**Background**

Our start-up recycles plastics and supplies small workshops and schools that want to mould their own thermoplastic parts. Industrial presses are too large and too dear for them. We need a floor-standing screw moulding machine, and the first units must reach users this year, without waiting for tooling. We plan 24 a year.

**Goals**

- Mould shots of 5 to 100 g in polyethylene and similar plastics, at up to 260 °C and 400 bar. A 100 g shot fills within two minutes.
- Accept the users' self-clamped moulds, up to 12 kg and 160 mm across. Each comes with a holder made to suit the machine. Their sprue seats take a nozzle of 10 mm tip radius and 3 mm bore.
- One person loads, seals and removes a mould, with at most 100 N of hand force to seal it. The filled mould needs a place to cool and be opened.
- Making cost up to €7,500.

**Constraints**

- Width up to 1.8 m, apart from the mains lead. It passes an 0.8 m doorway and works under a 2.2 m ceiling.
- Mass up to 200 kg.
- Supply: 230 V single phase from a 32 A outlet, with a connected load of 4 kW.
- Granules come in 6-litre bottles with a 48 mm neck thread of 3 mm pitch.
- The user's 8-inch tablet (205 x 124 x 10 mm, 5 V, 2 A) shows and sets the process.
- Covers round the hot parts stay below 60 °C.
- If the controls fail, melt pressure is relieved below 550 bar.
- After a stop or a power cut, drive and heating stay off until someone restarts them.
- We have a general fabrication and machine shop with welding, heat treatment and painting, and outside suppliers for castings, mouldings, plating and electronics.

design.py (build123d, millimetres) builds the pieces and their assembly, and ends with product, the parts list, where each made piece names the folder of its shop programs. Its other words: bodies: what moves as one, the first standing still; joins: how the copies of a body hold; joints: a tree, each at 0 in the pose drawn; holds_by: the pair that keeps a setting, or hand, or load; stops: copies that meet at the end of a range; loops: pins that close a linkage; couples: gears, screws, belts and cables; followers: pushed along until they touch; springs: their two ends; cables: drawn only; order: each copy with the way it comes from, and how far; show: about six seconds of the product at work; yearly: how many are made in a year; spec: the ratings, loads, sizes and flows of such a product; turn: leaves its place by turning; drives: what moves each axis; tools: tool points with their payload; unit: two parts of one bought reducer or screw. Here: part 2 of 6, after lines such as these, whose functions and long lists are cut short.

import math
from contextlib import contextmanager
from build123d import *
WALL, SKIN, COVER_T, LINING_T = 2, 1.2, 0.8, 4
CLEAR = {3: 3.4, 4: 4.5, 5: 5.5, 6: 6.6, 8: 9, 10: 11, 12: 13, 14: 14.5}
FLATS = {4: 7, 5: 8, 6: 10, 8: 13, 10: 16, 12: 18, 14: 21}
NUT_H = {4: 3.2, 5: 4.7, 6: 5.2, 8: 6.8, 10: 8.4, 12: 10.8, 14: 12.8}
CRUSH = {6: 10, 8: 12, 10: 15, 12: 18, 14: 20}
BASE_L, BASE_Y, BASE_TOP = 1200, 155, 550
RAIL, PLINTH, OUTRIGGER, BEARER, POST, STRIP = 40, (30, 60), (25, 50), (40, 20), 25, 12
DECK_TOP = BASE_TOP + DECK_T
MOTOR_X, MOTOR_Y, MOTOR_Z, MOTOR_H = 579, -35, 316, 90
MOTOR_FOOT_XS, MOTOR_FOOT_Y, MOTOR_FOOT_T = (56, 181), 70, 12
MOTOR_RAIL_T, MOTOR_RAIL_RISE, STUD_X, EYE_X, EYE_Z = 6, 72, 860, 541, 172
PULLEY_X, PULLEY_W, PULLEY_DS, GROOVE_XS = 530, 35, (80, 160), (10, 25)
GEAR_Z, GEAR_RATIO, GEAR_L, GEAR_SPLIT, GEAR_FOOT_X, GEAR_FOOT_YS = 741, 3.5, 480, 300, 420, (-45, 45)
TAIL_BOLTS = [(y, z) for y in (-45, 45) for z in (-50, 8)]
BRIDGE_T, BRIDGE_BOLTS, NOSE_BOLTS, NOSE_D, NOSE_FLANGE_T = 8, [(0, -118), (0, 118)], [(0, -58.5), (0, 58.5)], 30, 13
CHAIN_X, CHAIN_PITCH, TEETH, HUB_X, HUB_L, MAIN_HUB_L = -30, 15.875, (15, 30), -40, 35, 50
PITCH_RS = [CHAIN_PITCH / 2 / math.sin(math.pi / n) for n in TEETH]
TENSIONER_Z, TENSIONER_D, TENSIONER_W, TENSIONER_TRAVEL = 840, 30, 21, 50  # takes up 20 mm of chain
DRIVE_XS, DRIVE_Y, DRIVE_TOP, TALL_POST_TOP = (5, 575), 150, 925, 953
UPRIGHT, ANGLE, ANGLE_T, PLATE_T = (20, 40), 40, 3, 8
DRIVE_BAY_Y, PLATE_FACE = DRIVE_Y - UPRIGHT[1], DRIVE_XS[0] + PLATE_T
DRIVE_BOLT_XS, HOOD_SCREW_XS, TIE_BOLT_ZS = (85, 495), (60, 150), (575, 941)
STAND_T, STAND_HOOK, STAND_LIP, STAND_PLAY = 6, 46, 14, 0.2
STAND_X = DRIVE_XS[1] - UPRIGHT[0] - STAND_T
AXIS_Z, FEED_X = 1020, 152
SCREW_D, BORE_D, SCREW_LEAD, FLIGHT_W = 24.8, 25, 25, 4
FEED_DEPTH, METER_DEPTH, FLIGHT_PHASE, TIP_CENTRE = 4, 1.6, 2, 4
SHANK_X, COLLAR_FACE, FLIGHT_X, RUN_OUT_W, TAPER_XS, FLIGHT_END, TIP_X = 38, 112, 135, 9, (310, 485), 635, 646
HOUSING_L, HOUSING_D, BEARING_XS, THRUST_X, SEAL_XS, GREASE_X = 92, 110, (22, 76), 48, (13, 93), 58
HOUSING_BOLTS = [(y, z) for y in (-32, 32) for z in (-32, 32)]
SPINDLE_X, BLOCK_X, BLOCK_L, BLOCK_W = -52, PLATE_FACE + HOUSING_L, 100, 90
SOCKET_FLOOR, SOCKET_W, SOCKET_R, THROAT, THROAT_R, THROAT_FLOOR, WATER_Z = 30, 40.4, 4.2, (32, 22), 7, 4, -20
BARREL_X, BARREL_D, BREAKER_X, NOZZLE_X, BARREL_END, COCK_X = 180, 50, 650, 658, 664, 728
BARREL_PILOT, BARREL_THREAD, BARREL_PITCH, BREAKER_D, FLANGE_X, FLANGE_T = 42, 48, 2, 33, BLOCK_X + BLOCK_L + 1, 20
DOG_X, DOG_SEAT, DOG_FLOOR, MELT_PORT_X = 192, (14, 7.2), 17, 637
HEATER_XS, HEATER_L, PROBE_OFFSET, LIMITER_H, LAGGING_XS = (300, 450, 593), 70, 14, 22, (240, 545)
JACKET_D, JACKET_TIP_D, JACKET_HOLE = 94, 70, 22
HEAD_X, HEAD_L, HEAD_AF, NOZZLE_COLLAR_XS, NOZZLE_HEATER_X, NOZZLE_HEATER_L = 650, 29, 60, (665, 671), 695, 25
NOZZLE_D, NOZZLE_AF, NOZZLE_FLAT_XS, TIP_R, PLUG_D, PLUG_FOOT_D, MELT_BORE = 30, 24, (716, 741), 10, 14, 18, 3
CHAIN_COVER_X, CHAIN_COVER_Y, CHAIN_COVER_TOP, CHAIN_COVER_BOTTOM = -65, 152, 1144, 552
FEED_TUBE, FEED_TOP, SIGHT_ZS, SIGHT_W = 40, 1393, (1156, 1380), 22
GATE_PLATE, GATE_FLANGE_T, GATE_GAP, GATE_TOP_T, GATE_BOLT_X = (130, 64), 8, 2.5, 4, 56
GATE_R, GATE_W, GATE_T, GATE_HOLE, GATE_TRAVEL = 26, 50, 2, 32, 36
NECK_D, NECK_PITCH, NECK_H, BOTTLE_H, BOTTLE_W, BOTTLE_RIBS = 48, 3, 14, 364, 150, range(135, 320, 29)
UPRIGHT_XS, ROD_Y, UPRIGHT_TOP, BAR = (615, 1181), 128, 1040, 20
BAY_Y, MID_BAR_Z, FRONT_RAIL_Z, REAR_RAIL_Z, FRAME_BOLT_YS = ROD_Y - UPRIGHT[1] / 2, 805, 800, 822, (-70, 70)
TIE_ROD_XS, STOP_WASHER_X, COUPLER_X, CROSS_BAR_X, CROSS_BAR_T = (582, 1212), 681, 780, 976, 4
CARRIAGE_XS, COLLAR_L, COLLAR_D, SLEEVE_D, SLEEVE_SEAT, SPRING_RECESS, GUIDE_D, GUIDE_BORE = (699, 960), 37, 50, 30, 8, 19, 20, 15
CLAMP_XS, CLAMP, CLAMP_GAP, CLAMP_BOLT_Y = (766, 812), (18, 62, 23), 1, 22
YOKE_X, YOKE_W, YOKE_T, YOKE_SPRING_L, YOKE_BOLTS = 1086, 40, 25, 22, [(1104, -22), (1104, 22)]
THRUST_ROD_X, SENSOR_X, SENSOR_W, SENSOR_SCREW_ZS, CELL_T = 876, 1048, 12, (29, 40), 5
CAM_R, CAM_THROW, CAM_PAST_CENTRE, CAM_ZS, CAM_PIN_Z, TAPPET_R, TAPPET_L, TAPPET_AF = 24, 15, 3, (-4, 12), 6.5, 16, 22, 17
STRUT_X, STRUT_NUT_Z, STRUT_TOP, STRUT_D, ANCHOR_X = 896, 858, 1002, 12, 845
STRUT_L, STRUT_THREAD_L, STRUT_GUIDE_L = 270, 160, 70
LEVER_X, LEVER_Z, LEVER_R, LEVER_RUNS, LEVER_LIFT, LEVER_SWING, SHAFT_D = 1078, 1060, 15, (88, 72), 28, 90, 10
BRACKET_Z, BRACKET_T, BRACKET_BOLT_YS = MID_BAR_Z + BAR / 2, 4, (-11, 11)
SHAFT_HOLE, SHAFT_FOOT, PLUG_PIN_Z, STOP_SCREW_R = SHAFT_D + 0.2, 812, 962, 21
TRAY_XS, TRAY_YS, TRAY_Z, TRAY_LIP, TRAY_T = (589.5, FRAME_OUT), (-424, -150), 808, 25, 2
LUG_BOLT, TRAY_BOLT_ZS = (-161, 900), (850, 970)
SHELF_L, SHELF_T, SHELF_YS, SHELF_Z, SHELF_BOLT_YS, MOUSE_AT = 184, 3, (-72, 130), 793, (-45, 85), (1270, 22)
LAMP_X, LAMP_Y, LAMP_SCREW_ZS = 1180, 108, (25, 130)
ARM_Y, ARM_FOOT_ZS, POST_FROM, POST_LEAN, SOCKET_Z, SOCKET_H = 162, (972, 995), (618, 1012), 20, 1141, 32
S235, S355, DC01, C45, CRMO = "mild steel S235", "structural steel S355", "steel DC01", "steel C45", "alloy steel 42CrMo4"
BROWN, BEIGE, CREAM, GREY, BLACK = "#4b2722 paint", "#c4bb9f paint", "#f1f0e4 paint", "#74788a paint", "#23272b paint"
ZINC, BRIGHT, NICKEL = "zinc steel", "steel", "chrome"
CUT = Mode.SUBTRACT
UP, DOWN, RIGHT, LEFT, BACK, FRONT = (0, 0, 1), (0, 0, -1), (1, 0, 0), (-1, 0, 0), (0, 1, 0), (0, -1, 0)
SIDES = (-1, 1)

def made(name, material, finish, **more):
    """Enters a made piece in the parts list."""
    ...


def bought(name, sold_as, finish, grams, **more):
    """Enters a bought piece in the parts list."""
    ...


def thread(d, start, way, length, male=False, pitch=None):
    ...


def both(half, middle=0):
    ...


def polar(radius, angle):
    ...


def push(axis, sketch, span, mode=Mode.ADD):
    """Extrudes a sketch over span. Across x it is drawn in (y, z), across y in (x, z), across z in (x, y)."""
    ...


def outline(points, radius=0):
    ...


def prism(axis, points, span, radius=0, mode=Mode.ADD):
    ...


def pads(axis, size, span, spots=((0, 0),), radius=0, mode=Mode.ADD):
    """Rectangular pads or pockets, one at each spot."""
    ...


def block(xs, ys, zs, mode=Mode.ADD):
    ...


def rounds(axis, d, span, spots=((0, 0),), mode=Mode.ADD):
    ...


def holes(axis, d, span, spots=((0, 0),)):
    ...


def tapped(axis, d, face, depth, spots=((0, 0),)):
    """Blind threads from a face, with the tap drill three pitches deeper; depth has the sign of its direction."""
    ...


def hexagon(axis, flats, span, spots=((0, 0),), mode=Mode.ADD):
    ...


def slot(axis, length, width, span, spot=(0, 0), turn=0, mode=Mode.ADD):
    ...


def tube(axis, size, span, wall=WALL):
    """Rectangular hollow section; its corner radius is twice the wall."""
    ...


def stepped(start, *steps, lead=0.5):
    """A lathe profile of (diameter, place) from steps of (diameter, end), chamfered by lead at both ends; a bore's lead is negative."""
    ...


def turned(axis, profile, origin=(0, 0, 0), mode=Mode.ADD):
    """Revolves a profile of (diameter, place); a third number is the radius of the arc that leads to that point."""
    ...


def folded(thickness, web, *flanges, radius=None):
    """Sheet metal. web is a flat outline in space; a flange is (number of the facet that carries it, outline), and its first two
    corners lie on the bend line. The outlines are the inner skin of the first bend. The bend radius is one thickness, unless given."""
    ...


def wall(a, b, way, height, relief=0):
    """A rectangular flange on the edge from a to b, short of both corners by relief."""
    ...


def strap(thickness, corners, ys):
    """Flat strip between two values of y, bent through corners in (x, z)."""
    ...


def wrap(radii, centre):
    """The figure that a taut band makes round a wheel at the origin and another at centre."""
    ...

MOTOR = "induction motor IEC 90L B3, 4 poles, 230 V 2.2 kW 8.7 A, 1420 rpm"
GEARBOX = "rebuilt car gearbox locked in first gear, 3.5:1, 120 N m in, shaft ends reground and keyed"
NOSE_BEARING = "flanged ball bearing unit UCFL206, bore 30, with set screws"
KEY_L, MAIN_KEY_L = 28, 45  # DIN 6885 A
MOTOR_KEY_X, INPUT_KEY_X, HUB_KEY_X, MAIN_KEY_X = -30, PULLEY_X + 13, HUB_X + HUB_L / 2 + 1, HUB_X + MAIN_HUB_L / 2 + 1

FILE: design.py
@bought("Motor stator", MOTOR, "#7f929c paint", 16500)
def make_motor_stator():
    with BuildPart() as p:
        pads("x", (190, 3), (22, 204), [(0, z) for z in range(-48, 49, 12)])
        pads("x", (3, 190), (22, 204), [(y, 0) for y in range(-48, 49, 12)])
        for s in SIDES:
            prism("x", [(0, -2), (0, 2), (s * 68, 70), (s * 70, 68)], (22, 204))
        rounds("x", 180, (22, 204), mode=Mode.INTERSECT)
        turned("x", [(60, 0), (120, 4), (156, 12), (156, 22), (148, 22), (148, 204), (170.9, 204), (170.9, 222)])
        pads("x", (16, 16), (8, 30), [polar(80, a) for a in range(45, 360, 90)], 5)
        for s in SIDES:
            block((30, 204), (s * 45, s * 86), (-MOTOR_H, -MOTOR_H + MOTOR_FOOT_T))
            block((36, 200), (s * 45, s * 56), (-MOTOR_H, -50))
            prism("x", [(s * 50, -80), (s * 84, -80), (s * 66, -47), (s * 50, -47)], (116, 122))
        holes("z", 10, (-MOTOR_H, -MOTOR_H + MOTOR_FOOT_T), [(x, s * MOTOR_FOOT_Y) for x in MOTOR_FOOT_XS for s in SIDES])
        pads("z", (86, 86), (70, 116), [(70, 0)], 8)  # terminal box
        pads("z", (92, 92), (116, 126), [(70, 0)], 10)
        hexagon("y", 22, (-58, -43), [(70, 101)])
        prism("x", [(-93, 2), (-79, 50), (-74, 48), (-88, 0)], (80, 162))  # rating plate
        for x in (86, 156):
            for y, z in ((-91, 8), (-80.5, 44)):
                turned((0, -24, 7), [(4, -1), (4, 0.6), (2, 1.4)], (x, y, z))  # its rivets
        holes("x", 30.2, (0, 222))
    return p.part


@bought("Motor cowl", MOTOR, "#a9bcc8 paint", 500)
def make_motor_cowl():
    grille = [(y, z) for y in range(-55, 56, 11) for z in range(-55, 56, 11) if math.hypot(y, z) < 60]
    with BuildPart() as p:
        turned("x", [(182, 205), (182, 246), (178, 250), (178, 285), (140, 312, 28)])
        for a in (90, 210, 330):
            turned((0, *polar(1, a)), [(9, 89), (9, 93), (6, 94.5)], (213, 0, 0))  # screw heads
        turned("x", [(171, 205), (171, 222), (175, 222), (175, 285), (139, 310.5, 26.5)], mode=CUT)
        pads("x", (8, 8), (305, 315), grille, mode=CUT)
    return p.part


@bought("Motor rotor", MOTOR, BRIGHT, 2200, threads=[thread(8, (-50, 0, 0), RIGHT, 20)])
def make_motor_rotor():
    with BuildPart() as p:
        turned("x", stepped(-50, (24, -1), (30, 280)))
        rounds("x", 150, (240, 243))
        pads("x", (150, 3), (243, 275))
        pads("x", (3, 150), (243, 275))
        slot("z", KEY_L, 8, (8, 20), (MOTOR_KEY_X, 0), mode=CUT)
        holes("x", 8, (-50, -30))
    return p.part


@made("Motor rail", S235, BROWN)
def make_motor_rail():
    knee = -8
    with BuildPart() as p:
        strap(MOTOR_RAIL_T, [(STUD_X + 20 - MOTOR_X, 0), (knee + MOTOR_RAIL_T, 0), (knee + MOTOR_RAIL_T, MOTOR_RAIL_RISE), (EYE_X - 19 - MOTOR_X, MOTOR_RAIL_RISE)], both(20))
        holes("z", CLEAR[8], (-10, 0), [(x, 0) for x in MOTOR_FOOT_XS])
        holes("z", CLEAR[12], both(100), [(x - MOTOR_X, 0) for x in (EYE_X, STUD_X)])
    return p.part


@bought("Eye bolt", "eye bolt DIN 444 M12x170, eye 10", ZINC, 160, threads=[thread(12, (0, 0, 25), UP, 145, True)])
def make_eye_bolt():
    with BuildPart() as p:
        rounds("y", 25, both(7))
        rounds("z", 12, (8, 170))
        holes("y", 10.2, both(7))
    return p.part


def pulley(datum, bore, hub_end):
    """Two SPA grooves to ISO 4183, a hub and an 8 mm keyway."""
    rim = datum + 6
    grooves = [point for x in GROOVE_XS for point in ((rim, x - 6.5), (rim - 24, x - 2.6), (rim - 24, x + 2.6), (rim, x + 6.5))]
    turned("x", [(46, -2), (46, 0), (rim, 0), *grooves, (rim, PULLEY_W), (46, PULLEY_W), (46, hub_end)])
    holes("x", bore, (-2, hub_end))
    block((-2, hub_end), both(4), (0, bore / 2 + 3.3), CUT)


@bought("Motor pulley", "V-belt pulley SPA 80 x 2, bore 24 with keyway", "blackened steel", 950)
def make_motor_pulley():
    with BuildPart() as p:
        pulley(PULLEY_DS[0], 24, MOTOR_X - 1 - PULLEY_X)
    return p.part


@bought("Gearbox pulley", "V-belt pulley SPA 160 x 2, bore 24 with keyway", "blackened steel", 2500)
def make_gearbox_pulley():
    with BuildPart() as p:
        pulley(PULLEY_DS[1], 24, PULLEY_W + 1)
        holes("x", 32, (0, PULLEY_W), [polar(46, a) for a in range(0, 360, 60)])
        holes("x", 38, (PULLEY_W - 6, PULLEY_W + 1))
    return p.part


@bought("Belt", "cogged V-belt AX 13 x 1230", "black rubber", 130, material="rubber")
def make_belt():
    path = (Plane.YZ * wrap([d / 2 for d in PULLEY_DS], (-MOTOR_Y, GEAR_Z - MOTOR_Z))).wire()
    with BuildPart() as p:
        with BuildSketch(Plane.XZ):
            with Locations((0, -PULLEY_DS[0] / 2)):
                Polygon((-6.5, -3), (6.5, -3), (3.9, 5), (-3.9, 5), align=None)
        sweep(path=path)
    return p.part


GEAR_FOOT = BASE_TOP + ANGLE_T + RAIL - GEAR_Z
TURRET = (54, -25)
GEAR_THREADS = [
    *(thread(8, (0, y, z), RIGHT, 20) for y, z in TAIL_BOLTS),
    *(thread(10, (GEAR_FOOT_X - PLATE_FACE, y, GEAR_FOOT), UP, 24) for y in GEAR_FOOT_YS),
    *(thread(10, (GEAR_L, y, z), LEFT, 22) for y, z in BRIDGE_BOLTS),
]


@bought("Gearbox case", GEARBOX, "#a3afb8 paint", 17500, threads=GEAR_THREADS)
def make_gearbox_case():
    foot_x = GEAR_FOOT_X - PLATE_FACE
    with BuildPart() as p:
        pads("x", (136, 104), (0, 132), [(0, -22)], 22)  # tail cover
        pads("x", (160, 172), (126, 146), [(0, -8)], 45)
        pads("x", (136, 152), (146, 345), [(0, -8)], 45)  # main case
        for x in (190, 240, 290, 335):
            pads("x", (152, 168), (x, x + 6), [(0, -8)], 50)
        pads("x", (150, 5), (146, 340), [(0, z) for z in (-35, -5, 25)])
        turned("x", [(150, 341), (200, 420, -160), (210, 465), (210, GEAR_L)])  # bell
        for a in range(30, 360, 60):
            turned((120, *polar(24, a)), [(9, 0), (9, 122)], (345, *polar(77, a)))
        slot("x", math.dist(*BRIDGE_BOLTS) + 28, 28, (GEAR_L - 22, GEAR_L), turn=90)  # the bell's ears
        holes("x", 10, (GEAR_L - 22, GEAR_L), BRIDGE_BOLTS)
        turned("x", [(60, 380), (185, 430), (196, GEAR_L)], mode=CUT)
        turned("z", [(84, 10), (84, 48), (96, 48), (96, 55), (88, 55), (88, 60), (96, 60), (96, 66), (80, 72)], (*TURRET, 0))  # shift turret
        studs = [(TURRET[0] + x, TURRET[1] + y) for x, y in (polar(46, a) for a in (110, 235, 345))]
        rounds("z", 17, (20, 67), studs)
        hexagon("z", 10, (67, 78), studs)
        rounds("x", 26, (70, 128), [(-66, -72)])  # reverse switch and speedometer boss
        hexagon("y", 22, (-98, -60), [(84, -66)])
        rounds("y", 44, (-74, -50), [(104, -104)])
        holes("y", 24, (-74, -50), [(104, -108)])
        rounds("y", 30, (-80, -60), [(222, -20)])  # filler plug
        hexagon("y", 17, (-87, -80), [(222, -20)])
        prism("x", [(-62, GEAR_FOOT), (62, GEAR_FOOT), (50, -75), (-50, -75)], both(15, foot_x))
        holes("z", 10, (GEAR_FOOT, GEAR_FOOT + 24), [(foot_x, y) for y in GEAR_FOOT_YS])
        holes("x", 8, (0, 20), TAIL_BOLTS)
        holes("x", 32.2, (0, GEAR_L))
    return p.part


@bought("Gearbox boot", GEARBOX, "black plastic", 60)
def make_gearbox_boot():
    with BuildPart() as p:
        turned("z", [(72, 72), (72, 80), (60, 83), (68, 89), (52, 94), (56, 100), (30, 106)], (*TURRET, 0))
    return p.part


INPUT_END = PULLEY_X + PULLEY_W - 7 - PLATE_FACE


@bought("Gearbox input", GEARBOX, BRIGHT, 1400, threads=[thread(8, (INPUT_END, 0, 0), LEFT, 20)])
def make_gearbox_input():
    with BuildPart() as p:
        turned("x", stepped(GEAR_SPLIT + 0.5, (32, GEAR_L - 55), (NOSE_D, PULLEY_X - 2 - PLATE_FACE), (24, INPUT_END)))
        slot("z", KEY_L, 8, (8, 20), (INPUT_KEY_X - PLATE_FACE, 0), mode=CUT)
        holes("x", 8, (INPUT_END - 20, INPUT_END))
    return p.part


@bought("Gearbox output", GEARBOX, BRIGHT, 2100, threads=[thread(8, (HUB_X + 1 - PLATE_FACE, 0, 0), RIGHT, 20)])
def make_gearbox_output():
    end = HUB_X + 1 - PLATE_FACE
    with BuildPart() as p:
        turned("x", stepped(end, (24, end + HUB_L - 1), (32, GEAR_SPLIT)))
        slot("z", KEY_L, 8, (8, 20), (HUB_KEY_X - PLATE_FACE, 0), mode=CUT)
        holes("x", 8, (end, end + 20))
    return p.part


@made("Bell bridge", S235, BROWN)
def make_bell_bridge():  # its bearing takes the belts' pull off the input shaft's nose, as a crankshaft's pilot would
    with BuildPart() as p:
        pads("x", (70, math.dist(*BRIDGE_BOLTS) + 34), (0, BRIDGE_T), radius=20)
        holes("x", NOSE_D + 6, (0, BRIDGE_T))
        holes("x", CLEAR[10], (0, BRIDGE_T), BRIDGE_BOLTS)
        holes("x", CLEAR[14], (0, BRIDGE_T), NOSE_BOLTS)
    return p.part


@bought("Nose bearing housing", NOSE_BEARING, "#39506b paint", 620)
def make_nose_bearing_housing():
    with BuildPart() as p:
        slot("x", 148, 32, (-NOSE_FLANGE_T, 0), turn=90)
        rounds("x", 80, (-31, 0))
        holes("x", 44.1, (-31, 0))
        holes("x", 16, (-NOSE_FLANGE_T, 0), NOSE_BOLTS)
    return p.part


@bought("Nose bearing ring", NOSE_BEARING, BRIGHT, 280)
def make_nose_bearing_ring():
    with BuildPart() as p:
        ring(44, NOSE_D, 38, -40)
    return p.part


def sprocket(teeth, pitch_r, hub, length, bore, key):
    """ISO 606 10B-1: rollers 10.16, teeth 9 wide."""
    middle = CHAIN_X - HUB_X
    rounds("x", 2 * pitch_r + 8, both(4.5, middle))
    with BuildSketch(mode=Mode.PRIVATE) as gaps:
        with PolarLocations(pitch_r, teeth):
            Circle(5.2)
            Polygon((-2, -4.8), (6, -8), (6, 8), (-2, 4.8), align=None)
    push("x", gaps.sketch, both(5, middle), CUT)
    rounds("x", 2 * pitch_r - 14, both(7, middle))
    rounds("x", hub, (0, length))
    holes("x", bore, (0, length))
    block((0, length), both(key / 2), (0, bore / 2 + 3.3), CUT)


@bought("Small sprocket", "sprocket 10B-1, 15 teeth, bore 24 with keyway", "blackened steel", 480)
def make_small_sprocket():
    with BuildPart() as p:
        sprocket(TEETH[0], PITCH_RS[0], 48, HUB_L, 24, 8)
    return p.part


@bought("Large sprocket", "sprocket 10B-1, 30 teeth, hub 50 long, bore 35 with keyway", "blackened steel", 2040)
def make_large_sprocket():
    with BuildPart() as p:
        sprocket(TEETH[1], PITCH_RS[1], 62, MAIN_HUB_L, 35, 10)
    return p.part


@bought("Chain", "roller chain 10B-1, 58 links", "blackened steel", 860)
def make_chain():  # plates drawn as two bands, rollers on the free runs only
    centre = (0, AXIS_Z - GEAR_Z)
    runs = wrap(PITCH_RS, centre).edges().filter_by(GeomType.LINE)
    rollers = [tuple(run @ (0.5 + k * CHAIN_PITCH / run.length))[:2] for run in runs for k in range(-6, 7)]
    with BuildPart() as p:
        for s in SIDES:
            push("x", wrap([r + 7 for r in PITCH_RS], centre), (s * 4.8, s * 8.2))
        push("x", wrap([r - 7 for r in PITCH_RS], centre), both(10), CUT)
        rounds("x", 10.16, both(4.8), rollers)
    return p.part


POST_END = HUB_X - DRIVE_XS[0]
TENSIONER_POST = stepped(POST_END, (15.8, POST_END + TENSIONER_W + 0.5), (TENSIONER_D, 0)), stepped(POST_END, (8.5, 0), lead=0)
TENSIONER = stepped(0, (TENSIONER_D, TENSIONER_W)), stepped(0, (16, TENSIONER_W), lead=0)


@made("Tensioner post", S235, ZINC)
def make_tensioner_post():  # clamped anywhere along the bearing plate's slot
    with BuildPart() as p:
        turned("x", TENSIONER_POST[0])
        turned("x", TENSIONER_POST[1], mode=CUT)
    return p.part


@made("Chain tensioner", "acetal (POM)", "white plastic")
def make_chain_tensioner():  # a roller on the back of the slack strand
    with BuildPart() as p:
        turned("x", TENSIONER[0])
        turned("x", TENSIONER[1], mode=CUT)
    return p.part


@made("End washer", S235, ZINC)
def make_end_washer():
    with BuildPart() as p:
        rounds("z", 36, (0, 3))
        holes("z", CLEAR[8], (0, 3))
    return p.part


@bought("Cover spacer", "hexagon spacer M6 x 70, male and female", ZINC, 40, threads=[thread(6, (0, 0, 0), DOWN, 8, True), thread(6, (0, 0, DRIVE_XS[0] - CHAIN_COVER_X), DOWN, 14)])
def make_cover_spacer():
    length = DRIVE_XS[0] - CHAIN_COVER_X
    with BuildPart() as p:
        hexagon("z", 10, (0, length))
        rounds("z", 6, (-8, 0))
        holes("z", 6, (length - 14, length))
    return p.part


# ---------------------------------------------------------------- screw unit
def from_end(profile):
    """A profile that was laid out along the machine, measured from the piece's own left end."""
    return [(d, x - profile[0][1], *arc) for d, x, *arc in profile]


def drill_point(d, small=0):
    """The length of a 118 degree point between two diameters."""
    return (d - small) / 2 / math.tan(math.radians(59))


HOUSING_OUTSIDE = stepped(0, (HOUSING_D, HOUSING_L), lead=1)
SHOULDER_XS = BEARING_XS[0] + 17, BEARING_XS[1] + 16
HOUSING_BORE = from_end(stepped(PLATE_FACE, (71.98, SHOULDER_XS[0]), (62, SHOULDER_XS[0] + 2), (48, THRUST_X), (73.4, BEARING_XS[1] - 2), (74.98, BLOCK_X), lead=-1))  # N7 for a 6207 and a 6009; the web backs an 81209


@made("Bearing housing", S235, "blackened steel")
def make_bearing_housing():
    with BuildPart() as p:
        turned("x", HOUSING_OUTSIDE)
        turned("x", HOUSING_BORE, mode=CUT)
        tapped("x", 8, 0, 20, HOUSING_BOLTS)
        tapped("x", 8, HOUSING_L, -23, HOUSING_BOLTS)
        holes("y", 6, (-HOUSING_D / 2, 0), [(GREASE_X - PLATE_FACE, 0)])
    return p.part


@bought("Grease nipple", "grease nipple DIN 71412 A, M6", ZINC, 3, threads=[thread(6, (0, 0, 0), DOWN, 5.5, True)])
def make_grease_nipple():
    with BuildPart() as p:
        turned("z", [(6, -5.5), (6, 3), (4.5, 5), (6.5, 7.5), (4, 10)])
        hexagon("z", 7, (0, 3))
    return p.part


SPINDLE_OUTSIDE = from_end(stepped(SPINDLE_X, (30, HUB_X - 1), (27.6, HUB_X + 2), (35.01, SHOULDER_XS[0]), (45.01, SHOULDER_XS[1]), (55, COLLAR_FACE), lead=1))  # 35 and 45 k6
SPINDLE_BORE = from_end(stepped(SPINDLE_X, (9, SHANK_X - 3), (20, SHANK_X + 4), (25, SHANK_X + 8), (20, COLLAR_FACE), lead=-0.5))  # the slotting tool runs out in the groove
SHANK_KEY_L, SHANK_KEY_X, SHANK_KEY_FLOOR, SHANK_KEYWAY = 63, COLLAR_FACE - 33, 6, (6, 12.3, 67)  # the key is sunk so that it passes the barrel


@made("Spindle", CRMO, BRIGHT, threads=[thread(30, (0, 0, 0), RIGHT, 11, True, 1.5)])
def make_spindle():
    length = COLLAR_FACE - SPINDLE_X
    with BuildPart() as p:
        turned("x", SPINDLE_OUTSIDE)
        turned("x", SPINDLE_BORE, mode=CUT)
        slot("z", MAIN_KEY_L, 10, (12.5, 20), (MAIN_KEY_X - SPINDLE_X, 0), mode=CUT)
        block((length - SHANK_KEYWAY[2], length), both(SHANK_KEYWAY[0] / 2), (0, SHANK_KEYWAY[1]), CUT)
    return p.part


BALL_BEARING, FRONT_BEARING = "ball bearing 6207, 35 x 72 x 17", "ball bearing 6009, 45 x 75 x 16"
THRUST_BEARING = "cylindrical roller thrust bearing 81209, 45 x 73 x 20"


def ring(outside, bore, width, start=0):
    turned("x", stepped(start, (outside, start + width), lead=0.3))
    holes("x", bore, (start, start + width))


@bought("Bearing outer", BALL_BEARING, BRIGHT, 170)
def make_bearing_outer():
    with BuildPart() as p:
        ring(72, 47.1, 17)
    return p.part


@bought("Bearing inner", BALL_BEARING, BRIGHT, 120)
def make_bearing_inner():
    with BuildPart() as p:
        ring(47, 35, 17)
    return p.part


@bought("Front bearing outer", FRONT_BEARING, BRIGHT, 150)
def make_front_bearing_outer():
    with BuildPart() as p:
        ring(75, 55.6, 16)
    return p.part


@bought("Front bearing inner", FRONT_BEARING, BRIGHT, 95)
def make_front_bearing_inner():
    with BuildPart() as p:
        ring(55.5, 45, 16)
    return p.part


@bought("Thrust housing ring", THRUST_BEARING, BRIGHT, 190)
def make_thrust_housing_ring():
    with BuildPart() as p:
        ring(73, 47, 14.5)
    return p.part


@bought("Thrust shaft ring", THRUST_BEARING, BRIGHT, 110)
def make_thrust_shaft_ring():
    with BuildPart() as p:
        ring(72.8, 45, 5.5, 14.5)
    return p.part


@bought("Lip seal", "radial shaft seal FKM 45 x 72 x 8", "black plastic", 35)
def make_lip_seal():
    with BuildPart() as p:
        ring(72.06, 45, 8)
        turned("x", [(66, 2), (66, 8)], mode=CUT)
    return p.part


@bought("Front lip seal", "radial shaft seal FKM 55 x 75 x 8", "black plastic", 30)
def make_front_lip_seal():
    with BuildPart() as p:
        ring(75.06, 55, 8)
        turned("x", [(70, 2), (70, 8)], mode=CUT)
    return p.part


SPACER_L = BEARING_XS[1] - THRUST_X - 20
THRUST_SPACER = stepped(0, (71, SPACER_L - 1.5), (54, SPACER_L), lead=0.3), stepped(0, (45.1, SPACER_L), lead=0)  # backs the rollers' whole track
SEAL_SLEEVE = [stepped(0, (d, BEARING_XS[0] - HUB_X - MAIN_HUB_L), lead=lead) for d, lead in ((45, 1), (35.1, -0.5))]


@made("Thrust spacer", C45, BRIGHT)
def make_thrust_spacer():
    with BuildPart() as p:
        turned("x", THRUST_SPACER[0])
        turned("x", THRUST_SPACER[1], mode=CUT)
    return p.part


@made("Seal sleeve", C45, BRIGHT)
def make_seal_sleeve():
    with BuildPart() as p:
        turned("x", SEAL_SLEEVE[0])
        turned("x", SEAL_SLEEVE[1], mode=CUT)
    return p.part


@bought("Lock nut", "self-locking slotted nut KM6, M30 x 1.5", BRIGHT, 45, threads=[thread(30, (0, 0, 0), LEFT, 7, pitch=1.5)])
def make_lock_nut():
    with BuildPart() as p:
        ring(45, 30, 7, -7)
        pads("x", (5, 5), (-7, 0), [polar(23, a) for a in range(0, 360, 90)], mode=CUT)
    return p.part


FEED_ROOT, METER_ROOT = SCREW_D - 2 * FEED_DEPTH, SCREW_D - 2 * METER_DEPTH
SHANK = [(19, SHANK_X), (19.97, SHANK_X + 0.5), (19.97, COLLAR_FACE), (SCREW_D, COLLAR_FACE), (SCREW_D, FLIGHT_X), (FEED_ROOT, FLIGHT_X)]
SCREW_TIP = [(METER_ROOT, FLIGHT_END + 2), (8, TIP_X)]
SCREW_CORE = from_end([*SHANK, (FEED_ROOT, TAPER_XS[0]), (METER_ROOT, TAPER_XS[1]), *SCREW_TIP])


@made("Screw", CRMO, BRIGHT)
def make_screw():
    start = FLIGHT_X - SHANK_X + FLIGHT_PHASE
    turns = round((FLIGHT_END - FLIGHT_X) / SCREW_LEAD)
    with BuildPart() as flight:
        with BuildLine():
            Helix(SCREW_LEAD, SCREW_LEAD, SCREW_D / 2)
        with BuildSketch(Plane.XZ):
            with Locations((FEED_ROOT / 2 - 1, 0)):
                Rectangle(FEED_DEPTH + 1, FLIGHT_W, align=Align.MIN)
        sweep(is_frenet=True)
    with BuildPart() as p:
        with Locations(*[Plane.YZ.offset(start + k * SCREW_LEAD).location for k in range(turns)]):
            add(flight.part)
        block((start + RUN_OUT_W, FLIGHT_END - SHANK_X), both(SCREW_D), both(SCREW_D), Mode.INTERSECT)
        turned("x", SCREW_CORE)
        slot("z", SHANK_KEY_L, 6, (SHANK_KEY_FLOOR, 12), (SHANK_KEY_X - SHANK_X, 0), mode=CUT)
        tapped("x", 8, 0, 18)
        turned("x", [(0, TIP_X - SHANK_X - TIP_CENTRE / 2), (TIP_CENTRE, TIP_X - SHANK_X)], mode=CUT)
    return p.part


BLOCK_SPIGOT = [(73.94, -4), (74.94, -3.5), (74.94, 0)]
BLOCK_BORE = stepped(-4, (58, 13), (BORE_D + 0.5, BARREL_X - BLOCK_X), (BARREL_PILOT, BLOCK_L), lead=-0.5)  # the screw runs clear of the soft block
FEED_SCREW_Z, DRAIN_X = 40, 8


@made("Feed block", S235, NICKEL)
def make_feed_block():
    feed, half = FEED_X - BLOCK_X, BLOCK_W / 2
    with BuildPart() as p:
        pads("x", (BLOCK_W, BLOCK_W), (0, BLOCK_L))
        turned("x", BLOCK_SPIGOT)
        turned("x", BLOCK_BORE, mode=CUT)
        pads("z", (SOCKET_W, SOCKET_W), (SOCKET_FLOOR, half), [(feed, 0)], SOCKET_R, CUT)
        pads("z", THROAT, (THROAT_FLOOR, SOCKET_FLOOR), [(feed, 0)], THROAT_R, CUT)
        holes("x", CLEAR[8], (0, BLOCK_L), HOUSING_BOLTS)
        holes("z", 6, (-half, -20), [(DRAIN_X, 0)])  # leak drain
        holes("z", 10, (0, half), [(DOG_X - BLOCK_X, 0)])
        holes("y", 5, (-half, -SOCKET_W / 2), [(feed, FEED_SCREW_Z)])
        holes("y", 8.5, both(half), [(feed, WATER_Z)])  # cooling water
        for s in SIDES:
            holes("y", 10, (s * half, s * (half - 13)), [(feed, WATER_Z)])
    return p.part


@bought("Hose nipple", "hose nipple M10 for hose 10, thread coated with sealant", "brass", 18, threads=[thread(10, (0, 0, 0), DOWN, 10, True)])
def make_hose_nipple():
    with BuildPart() as p:
        turned("z", [(10, -10), (10, 12), (11, 12), (9.5, 18), (11, 18), (9, 25)])
        hexagon("z", 14, (0, 6))
        holes("z", 6.5, (-10, 25))
    return p.part


def barrel_thread(x, way, length, male=False):
    return thread(BARREL_THREAD, (x, 0, 0), way, length, male, BARREL_PITCH)


BARREL_L, BARREL_NECK, FLANGE_END = BARREL_END - BARREL_X, BARREL_THREAD - 3, FLANGE_X + FLANGE_T
BARREL_OUTSIDE = from_end(stepped(
    BARREL_X, (BARREL_PILOT - 0.04, FLANGE_X), (BARREL_THREAD, FLANGE_END + 2), (BARREL_NECK, FLANGE_END + 6), (BARREL_D, HEAD_X - 6), (BARREL_NECK, HEAD_X - 2), (BARREL_THREAD, BARREL_END), lead=1.5))
BARREL_BORE = from_end(stepped(BARREL_X, (BORE_D, BREAKER_X), (BREAKER_D, BARREL_END), lead=-0.5))  # 25 H7
PORT_THREAD_L, PORT_DEPTH = 7, 8.5
PORT_SEAT = PORT_DEPTH + drill_point(9, MELT_BORE)
MELT_PORT = [(MELT_BORE, -BARREL_D / 2), (MELT_BORE, -PORT_SEAT), *stepped(-PORT_DEPTH, (9, -PORT_THREAD_L), (10, 0), lead=0)]  # M10 x 1, sealed on its cone
PROBE_XS, LIMITER_XS = ([x + s * PROBE_OFFSET for x in HEATER_XS] for s in SIDES)


@made("Barrel", CRMO, BRIGHT, threads=[barrel_thread(FLANGE_X - BARREL_X, RIGHT, FLANGE_T + 2, True), barrel_thread(BARREL_L, LEFT, BARREL_END - HEAD_X + 2, True)])
def make_barrel():
    with BuildPart() as p:
        turned("x", BARREL_OUTSIDE)
        turned("x", BARREL_BORE, mode=CUT)
        tapped("z", 6, BARREL_D / 2, -6.5, [(x - BARREL_X, 0) for x in PROBE_XS + LIMITER_XS])
        slot("z", *DOG_SEAT, (DOG_FLOOR, BARREL_D), (DOG_X - BARREL_X, 0), mode=CUT)
        for s in SIDES:
            turned((0, 0, s), MELT_PORT, (MELT_PORT_X - BARREL_X, 0, s * BARREL_D / 2), CUT)
    return p.part


@made("Barrel flange", S235, "blackened steel", threads=[barrel_thread(0, RIGHT, FLANGE_T)])
def make_barrel_flange():  # draws the barrel onto the floor of the feed block at whatever angle it stands
    with BuildPart() as p:
        pads("x", (BLOCK_W, BLOCK_W), (0, FLANGE_T))
        holes("x", BARREL_THREAD, (0, FLANGE_T))
        holes("x", CLEAR[8], (0, FLANGE_T), HOUSING_BOLTS)
    return p.part


@bought("Dog screw", "set screw with dog point ISO 4028 M10 x 25", "blackened steel", 11, threads=[thread(10, (0, 0, 5), UP, 20, True)])
def make_dog_screw():  # keeps the barrel's sensors upright
    with BuildPart() as p:
        turned("z", stepped(0, (7, 5), (10, 25)))
        hexagon("z", 5, (19, 25), mode=CUT)
    return p.part


BREAKER = stepped(0, (BREAKER_D - 0.2, NOZZLE_X - BREAKER_X), lead=0.3)


@made("Breaker plate", CRMO, BRIGHT)
def make_breaker_plate():  # its two ground faces seal barrel and nozzle
    with BuildPart() as p:
        turned("x", BREAKER)
        holes("x", 4.5, (0, NOZZLE_X - BREAKER_X), [(0, 0)] + [polar(9, a) for a in range(0, 360, 60)])
    return p.part


HEAD_LIP = NOZZLE_COLLAR_XS[1] - HEAD_X
HEAD_OUTSIDE = [(HEAD_AF - 1, 0), (70, 3), (70, HEAD_L - 3), (HEAD_AF - 1, HEAD_L)]
HEAD_BORE = stepped(0, (BARREL_THREAD, HEAD_LIP - 5), (BARREL_THREAD + 0.6, HEAD_LIP), (NOZZLE_D + 1, HEAD_L), lead=0)

@made("Barrel head", CRMO, BRIGHT, threads=[barrel_thread(0, RIGHT, HEAD_LIP - 5)])
def make_barrel_head():  # a union nut: the nozzle is held by its flats with the cock plumb, and then drawn onto the breaker plate
    with BuildPart() as p:
        turned("x", HEAD_OUTSIDE)
        hexagon("x", HEAD_AF, (0, HEAD_L), mode=Mode.INTERSECT)
        turned("x", HEAD_BORE, mode=CUT)
    return p.part


BALL_X = NOZZLE_FLAT_XS[1] + 3
NOZZLE_END, THROTTLE_X = BALL_X + math.sqrt(TIP_R**2 - 2**2), COCK_X - PLUG_D / 2 - 2.5
NOZZLE_BODY = stepped(NOZZLE_X, (BREAKER_D - 0.1, NOZZLE_COLLAR_XS[0]), (42, NOZZLE_COLLAR_XS[1]), (NOZZLE_D, NOZZLE_FLAT_XS[1]), lead=0.3)
NOZZLE_OUTSIDE = from_end([*NOZZLE_BODY, (2 * TIP_R, NOZZLE_FLAT_XS[1]), (2 * TIP_R, BALL_X), (4, NOZZLE_END, TIP_R)])
NOZZLE_BORE = from_end([(BORE_D, NOZZLE_X), (BORE_D, NOZZLE_X + 2), (6, NOZZLE_X + 2 + drill_point(BORE_D, 6)), (6, THROTTLE_X), (MELT_BORE, THROTTLE_X + drill_point(6, MELT_BORE)), (MELT_BORE, NOZZLE_END)])


@made("Nozzle", CRMO, BRIGHT)
def make_nozzle():  # bore 3, tip R10
    with BuildPart() as p:
        turned("x", NOZZLE_OUTSIDE)
        turned("x", NOZZLE_BORE, mode=CUT)
        for s in SIDES:
            block([x - NOZZLE_X for x in NOZZLE_FLAT_XS], both(NOZZLE_D), (s * NOZZLE_AF / 2, s * NOZZLE_D), CUT)
        holes("z", PLUG_D, both(NOZZLE_D), [(COCK_X - NOZZLE_X, 0)])
    return p.part


PLUG_FOOT = PLUG_PIN_Z - 12 - AXIS_Z
PLUG_OUTSIDE = stepped(PLUG_FOOT, (PLUG_FOOT_D, -NOZZLE_AF / 2), (PLUG_D - 0.03, NOZZLE_AF / 2 + 0.1), (6.2, NOZZLE_AF / 2 + 2.5), (8, NOZZLE_AF / 2 + 12))
PLUG_BORE = stepped(PLUG_FOOT, (SHAFT_D + 0.5, PLUG_FOOT + 24), lead=0)  # the shaft rocks on its cross pin as the hot barrel grows by 1.4


@made("Cock plug", CRMO, "blackened steel")
def make_cock_plug():  # it starts to open at 65 degrees of the lever; the mould is on the nozzle by 61
    with BuildPart() as p:
        turned("z", PLUG_OUTSIDE)
        turned("z", PLUG_BORE, mode=CUT)
        holes("y", MELT_BORE, both(10))
        holes("y", 4, both(10), [(0, PLUG_PIN_Z - AXIS_Z)])
    return p.part


@bought("Band heater", "mica band heater 50 x 70 with clamp screws, 230 V 350 W", "stainless steel", 210)
def make_band_heater():
    with BuildPart() as p:
        rounds("x", BARREL_D + 8, both(HEATER_L / 2))
        block(both(HEATER_L / 2 - 5), both(7), (-38, -27))
        block(both(12), both(7), (-52, -38))
        holes("x", BARREL_D, both(HEATER_L / 2))
        holes("z", 13, (0, 40), [(s * PROBE_OFFSET, 0) for s in SIDES])
    return p.part


@bought("Nozzle heater", "nozzle band heater 30 x 25 with clamp screw, thermocouple type K and thermal cut-out, 230 V 100 W", "stainless steel", 60)
def make_nozzle_heater():
    with BuildPart() as p:
        rounds("x", NOZZLE_D + 8, both(NOZZLE_HEATER_L / 2))
        block(both(NOZZLE_HEATER_L / 2 - 2), both(6), (-29, -17))
        holes("x", NOZZLE_D, both(NOZZLE_HEATER_L / 2))
    return p.part


def port_stem(height):
    """What screws into a melt port: cone, M10 x 1 and hexagon."""
    turned("z", [(MELT_BORE, -PORT_SEAT), *stepped(drill_point(8, MELT_BORE) - PORT_SEAT, (8, 1.5 - PORT_THREAD_L), (10, height), lead=0)])
    hexagon("z", 12, (5, 12))


PORT_THREADS = [thread(10, (0, 0, 1.5 - PORT_THREAD_L), UP, 10, True, 1)]


@bought("Melt sensor", "melt pressure sensor M10 x 1, 700 bar, 400 C, with its amplifier in the lead, 12 V, output 0 to 5 V", "stainless steel", 25, threads=PORT_THREADS)
def make_melt_sensor():
    with BuildPart() as p:
        port_stem(30)
    return p.part


@bought("Burst plug", "extruder rupture plug M10 x 1, 500 bar, tolerance under 10%", "stainless steel", 15, threads=PORT_THREADS)
def make_burst_plug():  # blows downward, inside the hood
    with BuildPart() as p:
        port_stem(16)
        holes("z", 5, (-PORT_DEPTH, 16))
    return p.part


@bought("Thermocouple", "screw-in thermocouple type K, M6", "stainless steel", 15, threads=[thread(6, (0, 0, 0), DOWN, 5, True)])
def make_thermocouple():
    with BuildPart() as p:
        turned("z", stepped(-5, (6, 0), (9, 6), (5, 30), lead=0))
        hexagon("z", 10, (6, 12))
    return p.part


@bought("Heat limiter", "screw-in thermal cut-out 320 C, reset by hand, 250 V 10 A, M6", "white plastic", 15, threads=[thread(6, (0, 0, 0), DOWN, 5, True)])
def make_heat_limiter():
    with BuildPart() as p:
        turned("z", stepped(-5, (6, 0), (9, 6), (16, LIMITER_H), lead=0))
        hexagon("z", 17, (6, 10))
    return p.part


@bought("Lagging", "mineral wool pipe section 58 x 22, foil-faced, slit", "aluminium", 250)
def make_lagging():
    span = (0, LAGGING_XS[1] - LAGGING_XS[0])
    with BuildPart() as p:
        rounds("x", 102, span)
        holes("x", BARREL_D + 8, span)
        block(span, both(8), (-60, 0), CUT)
        holes("z", 24, (0, 60), [(x - LAGGING_XS[0], 0) for x in PROBE_XS[:2] + LIMITER_XS[:2]])
    return p.part


def jacket(side):
    """A half shell round the front zone, union nut and nozzle heater; the pair keeps the hood's nose cool enough to touch."""
    start, end, (head_start, head_end) = STAND_X + STAND_T + 1, NOZZLE_HEATER_X + NOZZLE_HEATER_L / 2, both(HEAD_L / 2 + 1, HEAD_X + HEAD_L / 2)
    turned("x", [(JACKET_D, start), (JACKET_D, head_end), (JACKET_TIP_D, end)])
    turned("x", stepped(start, (BARREL_D + 8, head_start), (HEAD_OUTSIDE[1][0], head_end), (NOZZLE_D + 8, end), lead=0), mode=CUT)
    block((start, MELT_PORT_X), both(8), (-JACKET_D, 0), CUT)  # heater clamps and their leads
    block(both(4, HEATER_XS[2]), (-JACKET_D, 0), (-JACKET_D, -42), CUT)
    block((head_end, end), both(7), (-30, 0), CUT)
    block((head_end, end), (-JACKET_D, 0), (-28, -21), CUT)
    holes("z", JACKET_HOLE, (0, JACKET_D), [(PROBE_XS[2], 0), (LIMITER_XS[2], 0)])
    holes("z", JACKET_HOLE, both(JACKET_D), [(MELT_PORT_X, 0)])  # melt sensor, and a free way for the burst plug
    block((start, end), (0, -side * JACKET_D), both(JACKET_D), CUT)


@bought("Front jacket", "mineral wool half shell 94, foil-faced, cut to fit, front", "aluminium", 50)
def make_front_jacket():
    with BuildPart() as p:
        jacket(-1)
    return p.part


@bought("Rear jacket", "mineral wool half shell 94, foil-faced, cut to fit, rear", "aluminium", 50)
def make_rear_jacket():
    with BuildPart() as p:
        jacket(1)
    return p.part


# ---------------------------------------------------------------- feed
FEED_FOOT = AXIS_Z + SOCKET_FLOOR
GATE_BOLTS = [(s * GATE_BOLT_X, 0) for s in SIDES]


@made("Feed tube", S235, BROWN)
def make_feed_tube():
    with BuildPart() as p:
        tube("z", (FEED_TUBE, FEED_TUBE), (0, FEED_TOP - FEED_FOOT))
        pads("y", (SIGHT_W, SIGHT_ZS[1] - SIGHT_ZS[0]), (-FEED_TUBE, 0), [(0, sum(SIGHT_ZS) / 2 - FEED_FOOT)], 7, CUT)
    return p.part


@made("Sight glass", "acrylic", "#66767a plastic")
def make_sight_glass():
    with BuildPart() as p:
        pads("y", (32, SIGHT_ZS[1] - SIGHT_ZS[0] + 22), (-2, 0), radius=2)
    return p.part


@made("Gate flange", S235, BROWN)
def make_gate_flange():
    with BuildPart() as p:
        pads("z", GATE_PLATE, (0, GATE_FLANGE_T), radius=GATE_R)
        holes("z", GATE_HOLE + 2, (0, GATE_FLANGE_T))
        holes("z", 5, (0, GATE_FLANGE_T), GATE_BOLTS)
    return p.part


@made("Gate guide", S235, BROWN)
def make_gate_guide():
    with BuildPart() as p:
        block((GATE_W / 2 + 0.3 - GATE_BOLT_X, GATE_PLATE[0] / 2 - GATE_BOLT_X), both(GATE_PLATE[1] / 2), (0, GATE_GAP))
        fillet(p.edges().filter_by(Axis.Z).group_by(Axis.X)[-1], GATE_R)
        holes("z", CLEAR[5], (0, GATE_GAP))
    return p.part


@made("Feed gate", "stainless steel 304", "stainless steel")
def make_feed_gate():
    half, front, rear = GATE_W / 2, -GATE_PLATE[1] / 2, GATE_PLATE[1] / 2 + GATE_TRAVEL
    side = [(half + 5, front - 12), (half + 5, front), (half, front), (half, rear), (half + 5, rear), (half + 5, rear + 6)]
    web = [(x, y, 0) for x, y in side + [(-x, y) for x, y in side[::-1]]]
    with BuildPart() as p:
        folded(GATE_T, web, (0, wall(web[-1], web[0], DOWN, 12)))
        holes("z", GATE_HOLE, both(5))
    return p.part


@made("Neck plate", S235, BROWN)
def make_neck_plate():
    with BuildPart() as p:
        pads("z", GATE_PLATE, (0, GATE_TOP_T), radius=GATE_R)
        holes("z", GATE_HOLE, (0, GATE_TOP_T))
        holes("z", CLEAR[5], (0, GATE_TOP_T), GATE_BOLTS)
    return p.part


NECK_SOCKET = stepped(0, (58, NECK_H)), stepped(0, (NECK_D, NECK_H), lead=0)


@made("Neck socket", S235, BROWN, threads=[thread(NECK_D, (0, 0, 0), UP, NECK_H, pitch=NECK_PITCH)])
def make_neck_socket():  # for a 48 mm bottle neck
    with BuildPart() as p:
        turned("z", NECK_SOCKET[0])
        turned("z", NECK_SOCKET[1], mode=CUT)
    return p.part


BOTTLE = "PET bottle 6 l with carrying ring, neck 48"
SHOULDER_ROWS = [(34, 52, 25.5), (48, 78, 38), (70, 116, 55), (95, 143, 60), (115, BOTTLE_W, 56)]  # height, width, corner radius


def bottle_loft(rows, inset, ruled=False):
    sections = []
    for z, width, radius in rows:
        with BuildSketch(Plane.XY.offset(z), mode=Mode.PRIVATE) as section:
            RectangleRounded(width - 2 * inset, width - 2 * inset, radius - inset)
        sections.append(section.sketch)
    loft(sections, ruled=ruled)


def bottle_body(inset):
    """The bottle as a solid, smaller all round by inset."""
    full = SHOULDER_ROWS[-1]
    ribs = [row for z in BOTTLE_RIBS for row in ((z - 4, *full[1:]), (z, BOTTLE_W - 6, full[2] - 3), (z + 4, *full[1:]))]
    heel = BOTTLE_H - 45
    with BuildPart(mode=Mode.PRIVATE) as p:
        rounds("z", NECK_D - 6 * inset, (0, SHOULDER_ROWS[0][0] + inset))
        bottle_loft([(SHOULDER_ROWS[0][0] + inset, *SHOULDER_ROWS[0][1:]), *SHOULDER_ROWS[1:]], inset)
        bottle_loft([full, *ribs, (heel, *full[1:])], inset, True)
        bottle_loft([(heel, *full[1:]), (heel + 22, BOTTLE_W - 5, 54), (heel + 38, BOTTLE_W - 19, 48), (BOTTLE_H - inset, BOTTLE_W - 42, 38)], inset)
        for a in range(20, 360, 45):
            turned((*polar(1, a), -0.1), stepped(22 - inset, (14 + 2 * inset, 95), lead=0), (0, 0, BOTTLE_H + 7), CUT)  # grooves of the heel
    return p.part


@bought("Bottle", BOTTLE, "clear", 95, material="PET", threads=[thread(NECK_D, (0, 0, 0), UP, NECK_H, True, NECK_PITCH)])
def make_bottle():
    outside, inside = bottle_body(0), bottle_body(0.8)
    with BuildPart() as p:
        add(outside)
        add(inside, mode=CUT)
    return p.part


@bought("Bottle ring", BOTTLE, "#3f8fe0 plastic", 8)
def make_bottle_ring():
    handle = outline([(32, 22), (40, 21), (58, 0), (60, -22), (58, -22), (56, -1), (39, 19), (32, 20)])
    with BuildPart() as p:
        turned("z", [(68, 19), (68, 22), (62, 23), (60, 33)])
        extrude(Rot(0, 0, 50) * (Plane.XZ * handle), amount=6, both=True)  # the carrying handle hangs over the gate
        holes("z", NECK_D, (19, 33))
    return p.part


@bought("Granules", "polyethylene resin granules", "#e58fb4 plastic", 900, prop=True)
def make_granules():
    with BuildPart() as p:
        bottle_loft([(SHOULDER_ROWS[0][0] + 0.8, *SHOULDER_ROWS[0][1:]), *SHOULDER_ROWS[1:]], 1.2)
        pads("z", (BOTTLE_W - 9, BOTTLE_W - 9), (SHOULDER_ROWS[-1][0], 150), radius=52)
    return p.part


# ---------------------------------------------------------------- mould frame
def upright(cross_holes):
    tube("z", UPRIGHT, (0, UPRIGHT_TOP - DECK_TOP))
    holes("x", CRUSH[14], both(UPRIGHT[0]), [(0, AXIS_Z - DECK_TOP)])
    for axis, d, heights in cross_holes:
        holes(axis, CRUSH[d], both(UPRIGHT[1]), [(0, z - DECK_TOP) for z in heights])


@made("Front left upright", S235, BEIGE)
def make_front_left_upright():
    with BuildPart() as p:
        upright([("x", 8, TIE_BOLT_ZS)])
    return p.part


@made("Rear left upright", S235, BEIGE)
def make_rear_left_upright():
    with BuildPart() as p:
        upright([("x", 8, TIE_BOLT_ZS), ("y", 6, ARM_FOOT_ZS)])
    return p.part


@made("Front right upright", S235, BEIGE)
def make_front_right_upright():
    with BuildPart() as p:
        upright([("x", 6, TRAY_BOLT_ZS)])
    return p.part


@made("Rear right upright", S235, BEIGE)
def make_rear_right_upright():
    with BuildPart() as p:
        upright([])
    return p.part


@made("Upright cap", S235, BEIGE)
def make_upright_cap():
    with BuildPart() as p:
        pads("z", [side - 2 * WALL - 0.1 for side in UPRIGHT], (-2, 0), radius=WALL)
    return p.part


@made("Top bar", S235, BEIGE)
def make_top_bar():
    with BuildPart() as p:
        tube("y", (BAR, BAR), both(BAY_Y))
    return p.part


@made("Foot bar", S235, BEIGE)
def make_foot_bar():
    with BuildPart() as p:
        tube("y", (BAR, BAR), both(BAY_Y))
        holes("z", CRUSH[6], both(BAR), [(0, y) for y in FRAME_BOLT_YS])
    return p.part


@made("Middle bar", S235, BEIGE)
def make_middle_bar():
    with BuildPart() as p:
        tube("y", (BAR, BAR), both(BAY_Y))
        holes("z", CRUSH[6], both(BAR), [(0, y) for y in BRACKET_BOLT_YS])
        holes("x", CRUSH[6], both(BAR), [(y, 0) for y in SHELF_BOLT_YS])
    return p.part


RAIL_SPAN = (UPRIGHT[0] / 2, UPRIGHT_XS[1] - UPRIGHT_XS[0] - UPRIGHT[0] / 2)


@made("Front rail", S235, BEIGE)
def make_front_rail():
    with BuildPart() as p:
        tube("x", BEARER, RAIL_SPAN)
        holes("z", CRUSH[12], both(BAR), [(STRUT_X - UPRIGHT_XS[0], 0)])
        holes("z", CRUSH[10], both(BAR), [(ANCHOR_X - UPRIGHT_XS[0], 0)])
    return p.part


@made("Rear rail", S235, BEIGE)
def make_rear_rail():
    with BuildPart() as p:
        tube("x", (BAR, BAR), RAIL_SPAN)
    return p.part


@made("Lamp plate", S235, BEIGE)
def make_lamp_plate():
    with BuildPart() as p:
        block((-3, 0), both(40), (0, 150))
        fillet(p.edges().filter_by(Axis.X).group_by(Axis.Z)[-1], 30)
        holes("x", CLEAR[4], (-3, 0), [(0, z) for z in LAMP_SCREW_ZS])
    return p.part


@made("Tray lug", S235, BEIGE)
def make_tray_lug():
    edge = (0, 0, -12), (0, 0, 12)
    with BuildPart() as p:
        folded(3, wall(*edge, FRONT, 32), (0, wall(*edge, RIGHT, UPRIGHT_XS[0] - UPRIGHT[0] / 2 - TRAY_XS[0] + TRAY_T)))
        holes("x", CLEAR[6], both(5), [(-21, 0)])
    return p.part


# ---------------------------------------------------------------- carriage
@made("Stop washer", S235, ZINC)
def make_stop_washer():
    with BuildPart() as p:
        rounds("x", 36, (0, 3))
        holes("x", CLEAR[14], (0, 3))
    return p.part


GUIDE_XS = (STOP_WASHER_X + 3, CARRIAGE_XS[1] + 0.2)


@made("Guide tube", "hardened shaft steel", BRIGHT)
def make_guide_tube():
    with BuildPart() as p:
        rounds("x", GUIDE_D, (0, GUIDE_XS[1] - GUIDE_XS[0]))
        holes("x", GUIDE_BORE, (0, GUIDE_XS[1] - GUIDE_XS[0]))
    return p.part


SLEEVE_L = CARRIAGE_XS[1] - CARRIAGE_XS[0] - 2 * (COLLAR_L - SLEEVE_SEAT)
SLEEVE = stepped(0, (27.95, SLEEVE_SEAT), (SLEEVE_D, SLEEVE_L - SLEEVE_SEAT), (27.95, SLEEVE_L)), stepped(0, (22, SLEEVE_L), lead=0)  # 0.05 for retaining compound
COLLAR = stepped(0, (COLLAR_D, COLLAR_L - 4), (38, COLLAR_L), lead=1.5), stepped(0, (29, SPRING_RECESS), (25, COLLAR_L - SLEEVE_SEAT), (28, COLLAR_L), lead=-0.5)
BUSH_L = COLLAR_L - SLEEVE_SEAT - SPRING_RECESS
BUSH = stepped(0, (25.05, BUSH_L)), stepped(0, (GUIDE_D + 0.1, BUSH_L), lead=-0.3)  # 0.05 press, 0.1 running play on the bought shaft


@made("Sleeve", S235, NICKEL)
def make_sleeve():
    with BuildPart() as p:
        turned("x", SLEEVE[0])
        turned("x", SLEEVE[1], mode=CUT)
    return p.part


@made("Collar", C45, NICKEL)
def make_collar():
    with BuildPart() as p:
        turned("x", COLLAR[0])
        turned("x", COLLAR[1], mode=CUT)
    return p.part


@made("Carriage bush", "phosphor bronze", "bronze")
def make_carriage_bush():
    with BuildPart() as p:
        turned("x", BUSH[0])
        turned("x", BUSH[1], mode=CUT)
    return p.part


@made("Clamp half", S235, ZINC)
def make_clamp_half():
    with BuildPart() as p:
        block(both(CLAMP[0] / 2), both(CLAMP[1] / 2), (CLAMP_GAP, CLAMP[2]))
        holes("x", SLEEVE_D, both(CLAMP[0]))
        holes("z", 8.5, (0, CLAMP[2]), [(0, s * CLAMP_BOLT_Y) for s in SIDES])
    return p.part


@made("Mould bracket", S235, BROWN)
def make_mould_bracket():  # the mould holder goes on the clamp bolts' free ends; a mould of 180 across clears it
    left, right, (front, rear) = -CLAMP[0] / 2 - 4, CLAMP[0] / 2 + 8, both(CLAMP[1] / 2 + 4)
    web = [(left, front, 0), (right, front, 0), (right, rear, 0), (left, rear, 0)]
    with BuildPart() as p:
        folded(3, web, (0, wall(*web[1:3], DOWN, 42)))
        holes("z", CLEAR[8], both(5), [(0, y) for y in both(CLAMP_BOLT_Y)])
        slot("x", 61, SLEEVE_D + 1, both(5, right), (0, -CLAMP[2] - 15), 90, CUT)
    return p.part


SADDLE_XS, SADDLE_W, SADDLE_ZS, SADDLE_BOSS = (-28, 11), 22, (-34, -11), (20, 13)


@made("Saddle", "phosphor bronze", BROWN)
def make_saddle():
    with BuildPart() as p:
        block(SADDLE_XS, both(SADDLE_W / 2), (SADDLE_ZS[0] + SADDLE_BOSS[1], SADDLE_ZS[1]))
        rounds("z", SADDLE_BOSS[0], SADDLE_ZS)
        holes("x", SLEEVE_D, SADDLE_XS)
        holes("z", STRUT_D, SADDLE_ZS)
    return p.part


@made("Strut", S235, ZINC, threads=[thread(STRUT_D, (0, 0, STRUT_L), DOWN, STRUT_THREAD_L, True)])
def make_strut():  # threaded for the saddle and the spring's nut
    with BuildPart() as p:
        turned("z", stepped(0, (STRUT_D, STRUT_L)))
    return p.part


STRUT_BORE = STRUT_D + 0.2


@made("Strut guide", S235, BEIGE)
def make_strut_guide():  # hangs through the front rail
    with BuildPart() as p:
        rounds("z", CRUSH[STRUT_D], (-STRUT_GUIDE_L, 0))
        holes("z", STRUT_BORE, (-STRUT_GUIDE_L, 0))
    return p.part


@bought("Spring anchor", "spring anchor stud M10 x 100 with cross hole", ZINC, 50, threads=[thread(10, (0, 0, -100), UP, 100, True)])
def make_spring_anchor():
    with BuildPart() as p:
        turned("z", stepped(-100, (10, 0)))
        holes("y", 4, both(5), [(0, -6)])
    return p.part


@bought("Rod coupler", "coupling nut DIN 6334 M14 x 42", ZINC, 75, threads=[thread(14, (0, 0, 0), UP, 42)])
def make_rod_coupler():  # the mould holder lands on it
    with BuildPart() as p:
        hex_body(FLATS[14], 42)
        holes("z", 14, (0, 42))
    return p.part


# ---------------------------------------------------------------- thrust rod and yoke
@made("Cross bar", S235, BROWN)
def make_cross_bar():
    with BuildPart() as p:
        pads("x", (2 * ROD_Y + 40, 32), (0, CROSS_BAR_T), radius=2)
        holes("x", CLEAR[14], (0, CROSS_BAR_T), [(y, 0) for y in (-ROD_Y, 0, ROD_Y)])
    return p.part


CAM_CENTRE = polar(CAM_THROW, 180 + LEVER_SWING - CAM_PAST_CENTRE)
TAPPET_TIP = LEVER_X + CAM_CENTRE[0] - math.sqrt((CAM_R + TAPPET_R) ** 2 - CAM_CENTRE[1] ** 2) + TAPPET_R
THRUST_TRAVEL = TAPPET_TIP - (LEVER_X - CAM_THROW - CAM_R)  # 17: the carriage's 15, and the rest into the yoke springs
THRUST_NUT_X = TAPPET_TIP - TAPPET_L - NUT_H[10]  # seats the return spring and locks the tappet
BOSS_L, BOSS_XS = 17, (-14, 26)
GUIDE_BOSS = stepped(BOSS_XS[0], (14.2, 0), (20, BOSS_L), (12.6, BOSS_XS[1]), lead=0.3), stepped(BOSS_XS[0], (10.2, BOSS_XS[1]), lead=0)


@made("Guide boss", S235, BROWN)
def make_guide_boss():
    with BuildPart() as p:
        turned("x", GUIDE_BOSS[0])
        turned("x", GUIDE_BOSS[1], mode=CUT)
    return p.part


@bought("Thrust coupler", "coupling nut DIN 6334 M10 x 40", ZINC, 50, threads=[thread(10, (0, 0, 0), UP, 40)])
def make_thrust_coupler():
    with BuildPart() as p:
        hex_body(17, 40)
        holes("z", 10, (0, 40))
    return p.part


@bought("Thrust pad", "polyamide thrust pad, stud M10", "#1f74c8 plastic", 10, threads=[thread(10, (0, 0, 0), DOWN, 12, True)])
def make_thrust_pad():
    with BuildPart() as p:
        turned("z", stepped(-12, (10, 0), (21, 8), lead=1))
    return p.part


@made("Yoke", S235, BROWN)
def make_yoke():
    with BuildPart() as p:
        slot("x", 2 * ROD_Y + YOKE_T, YOKE_T, (0, YOKE_W))
        holes("x", CLEAR[14], (0, YOKE_W), [(s * ROD_Y, 0) for s in SIDES])
        holes("z", 8, both(YOKE_T), [(x - YOKE_X, y) for x, y in YOKE_BOLTS])
    return p.part


@made("Lever plate", S235, BROWN)
def make_lever_plate():
    heel, toe = SENSOR_X + SENSOR_W + 3 - LEVER_X, 42
    half = [(heel, 12), (heel + 10, 12), (4, 36), (toe, 36)]
    web = [(x, y, 3) for x, y in half + [(x, -y) for x, y in half[::-1]]]
    with BuildPart() as p:
        folded(3, web, (0, wall(web[-1], web[0], UP, 32)))
        holes("z", SHAFT_HOLE, both(5))
        holes("z", CLEAR[8], both(5), [(x - LEVER_X, y) for x, y in YOKE_BOLTS])
        holes("x", CLEAR[4], both(5, heel), [(0, z - YOKE_T / 2) for z in SENSOR_SCREW_ZS])
    return p.part
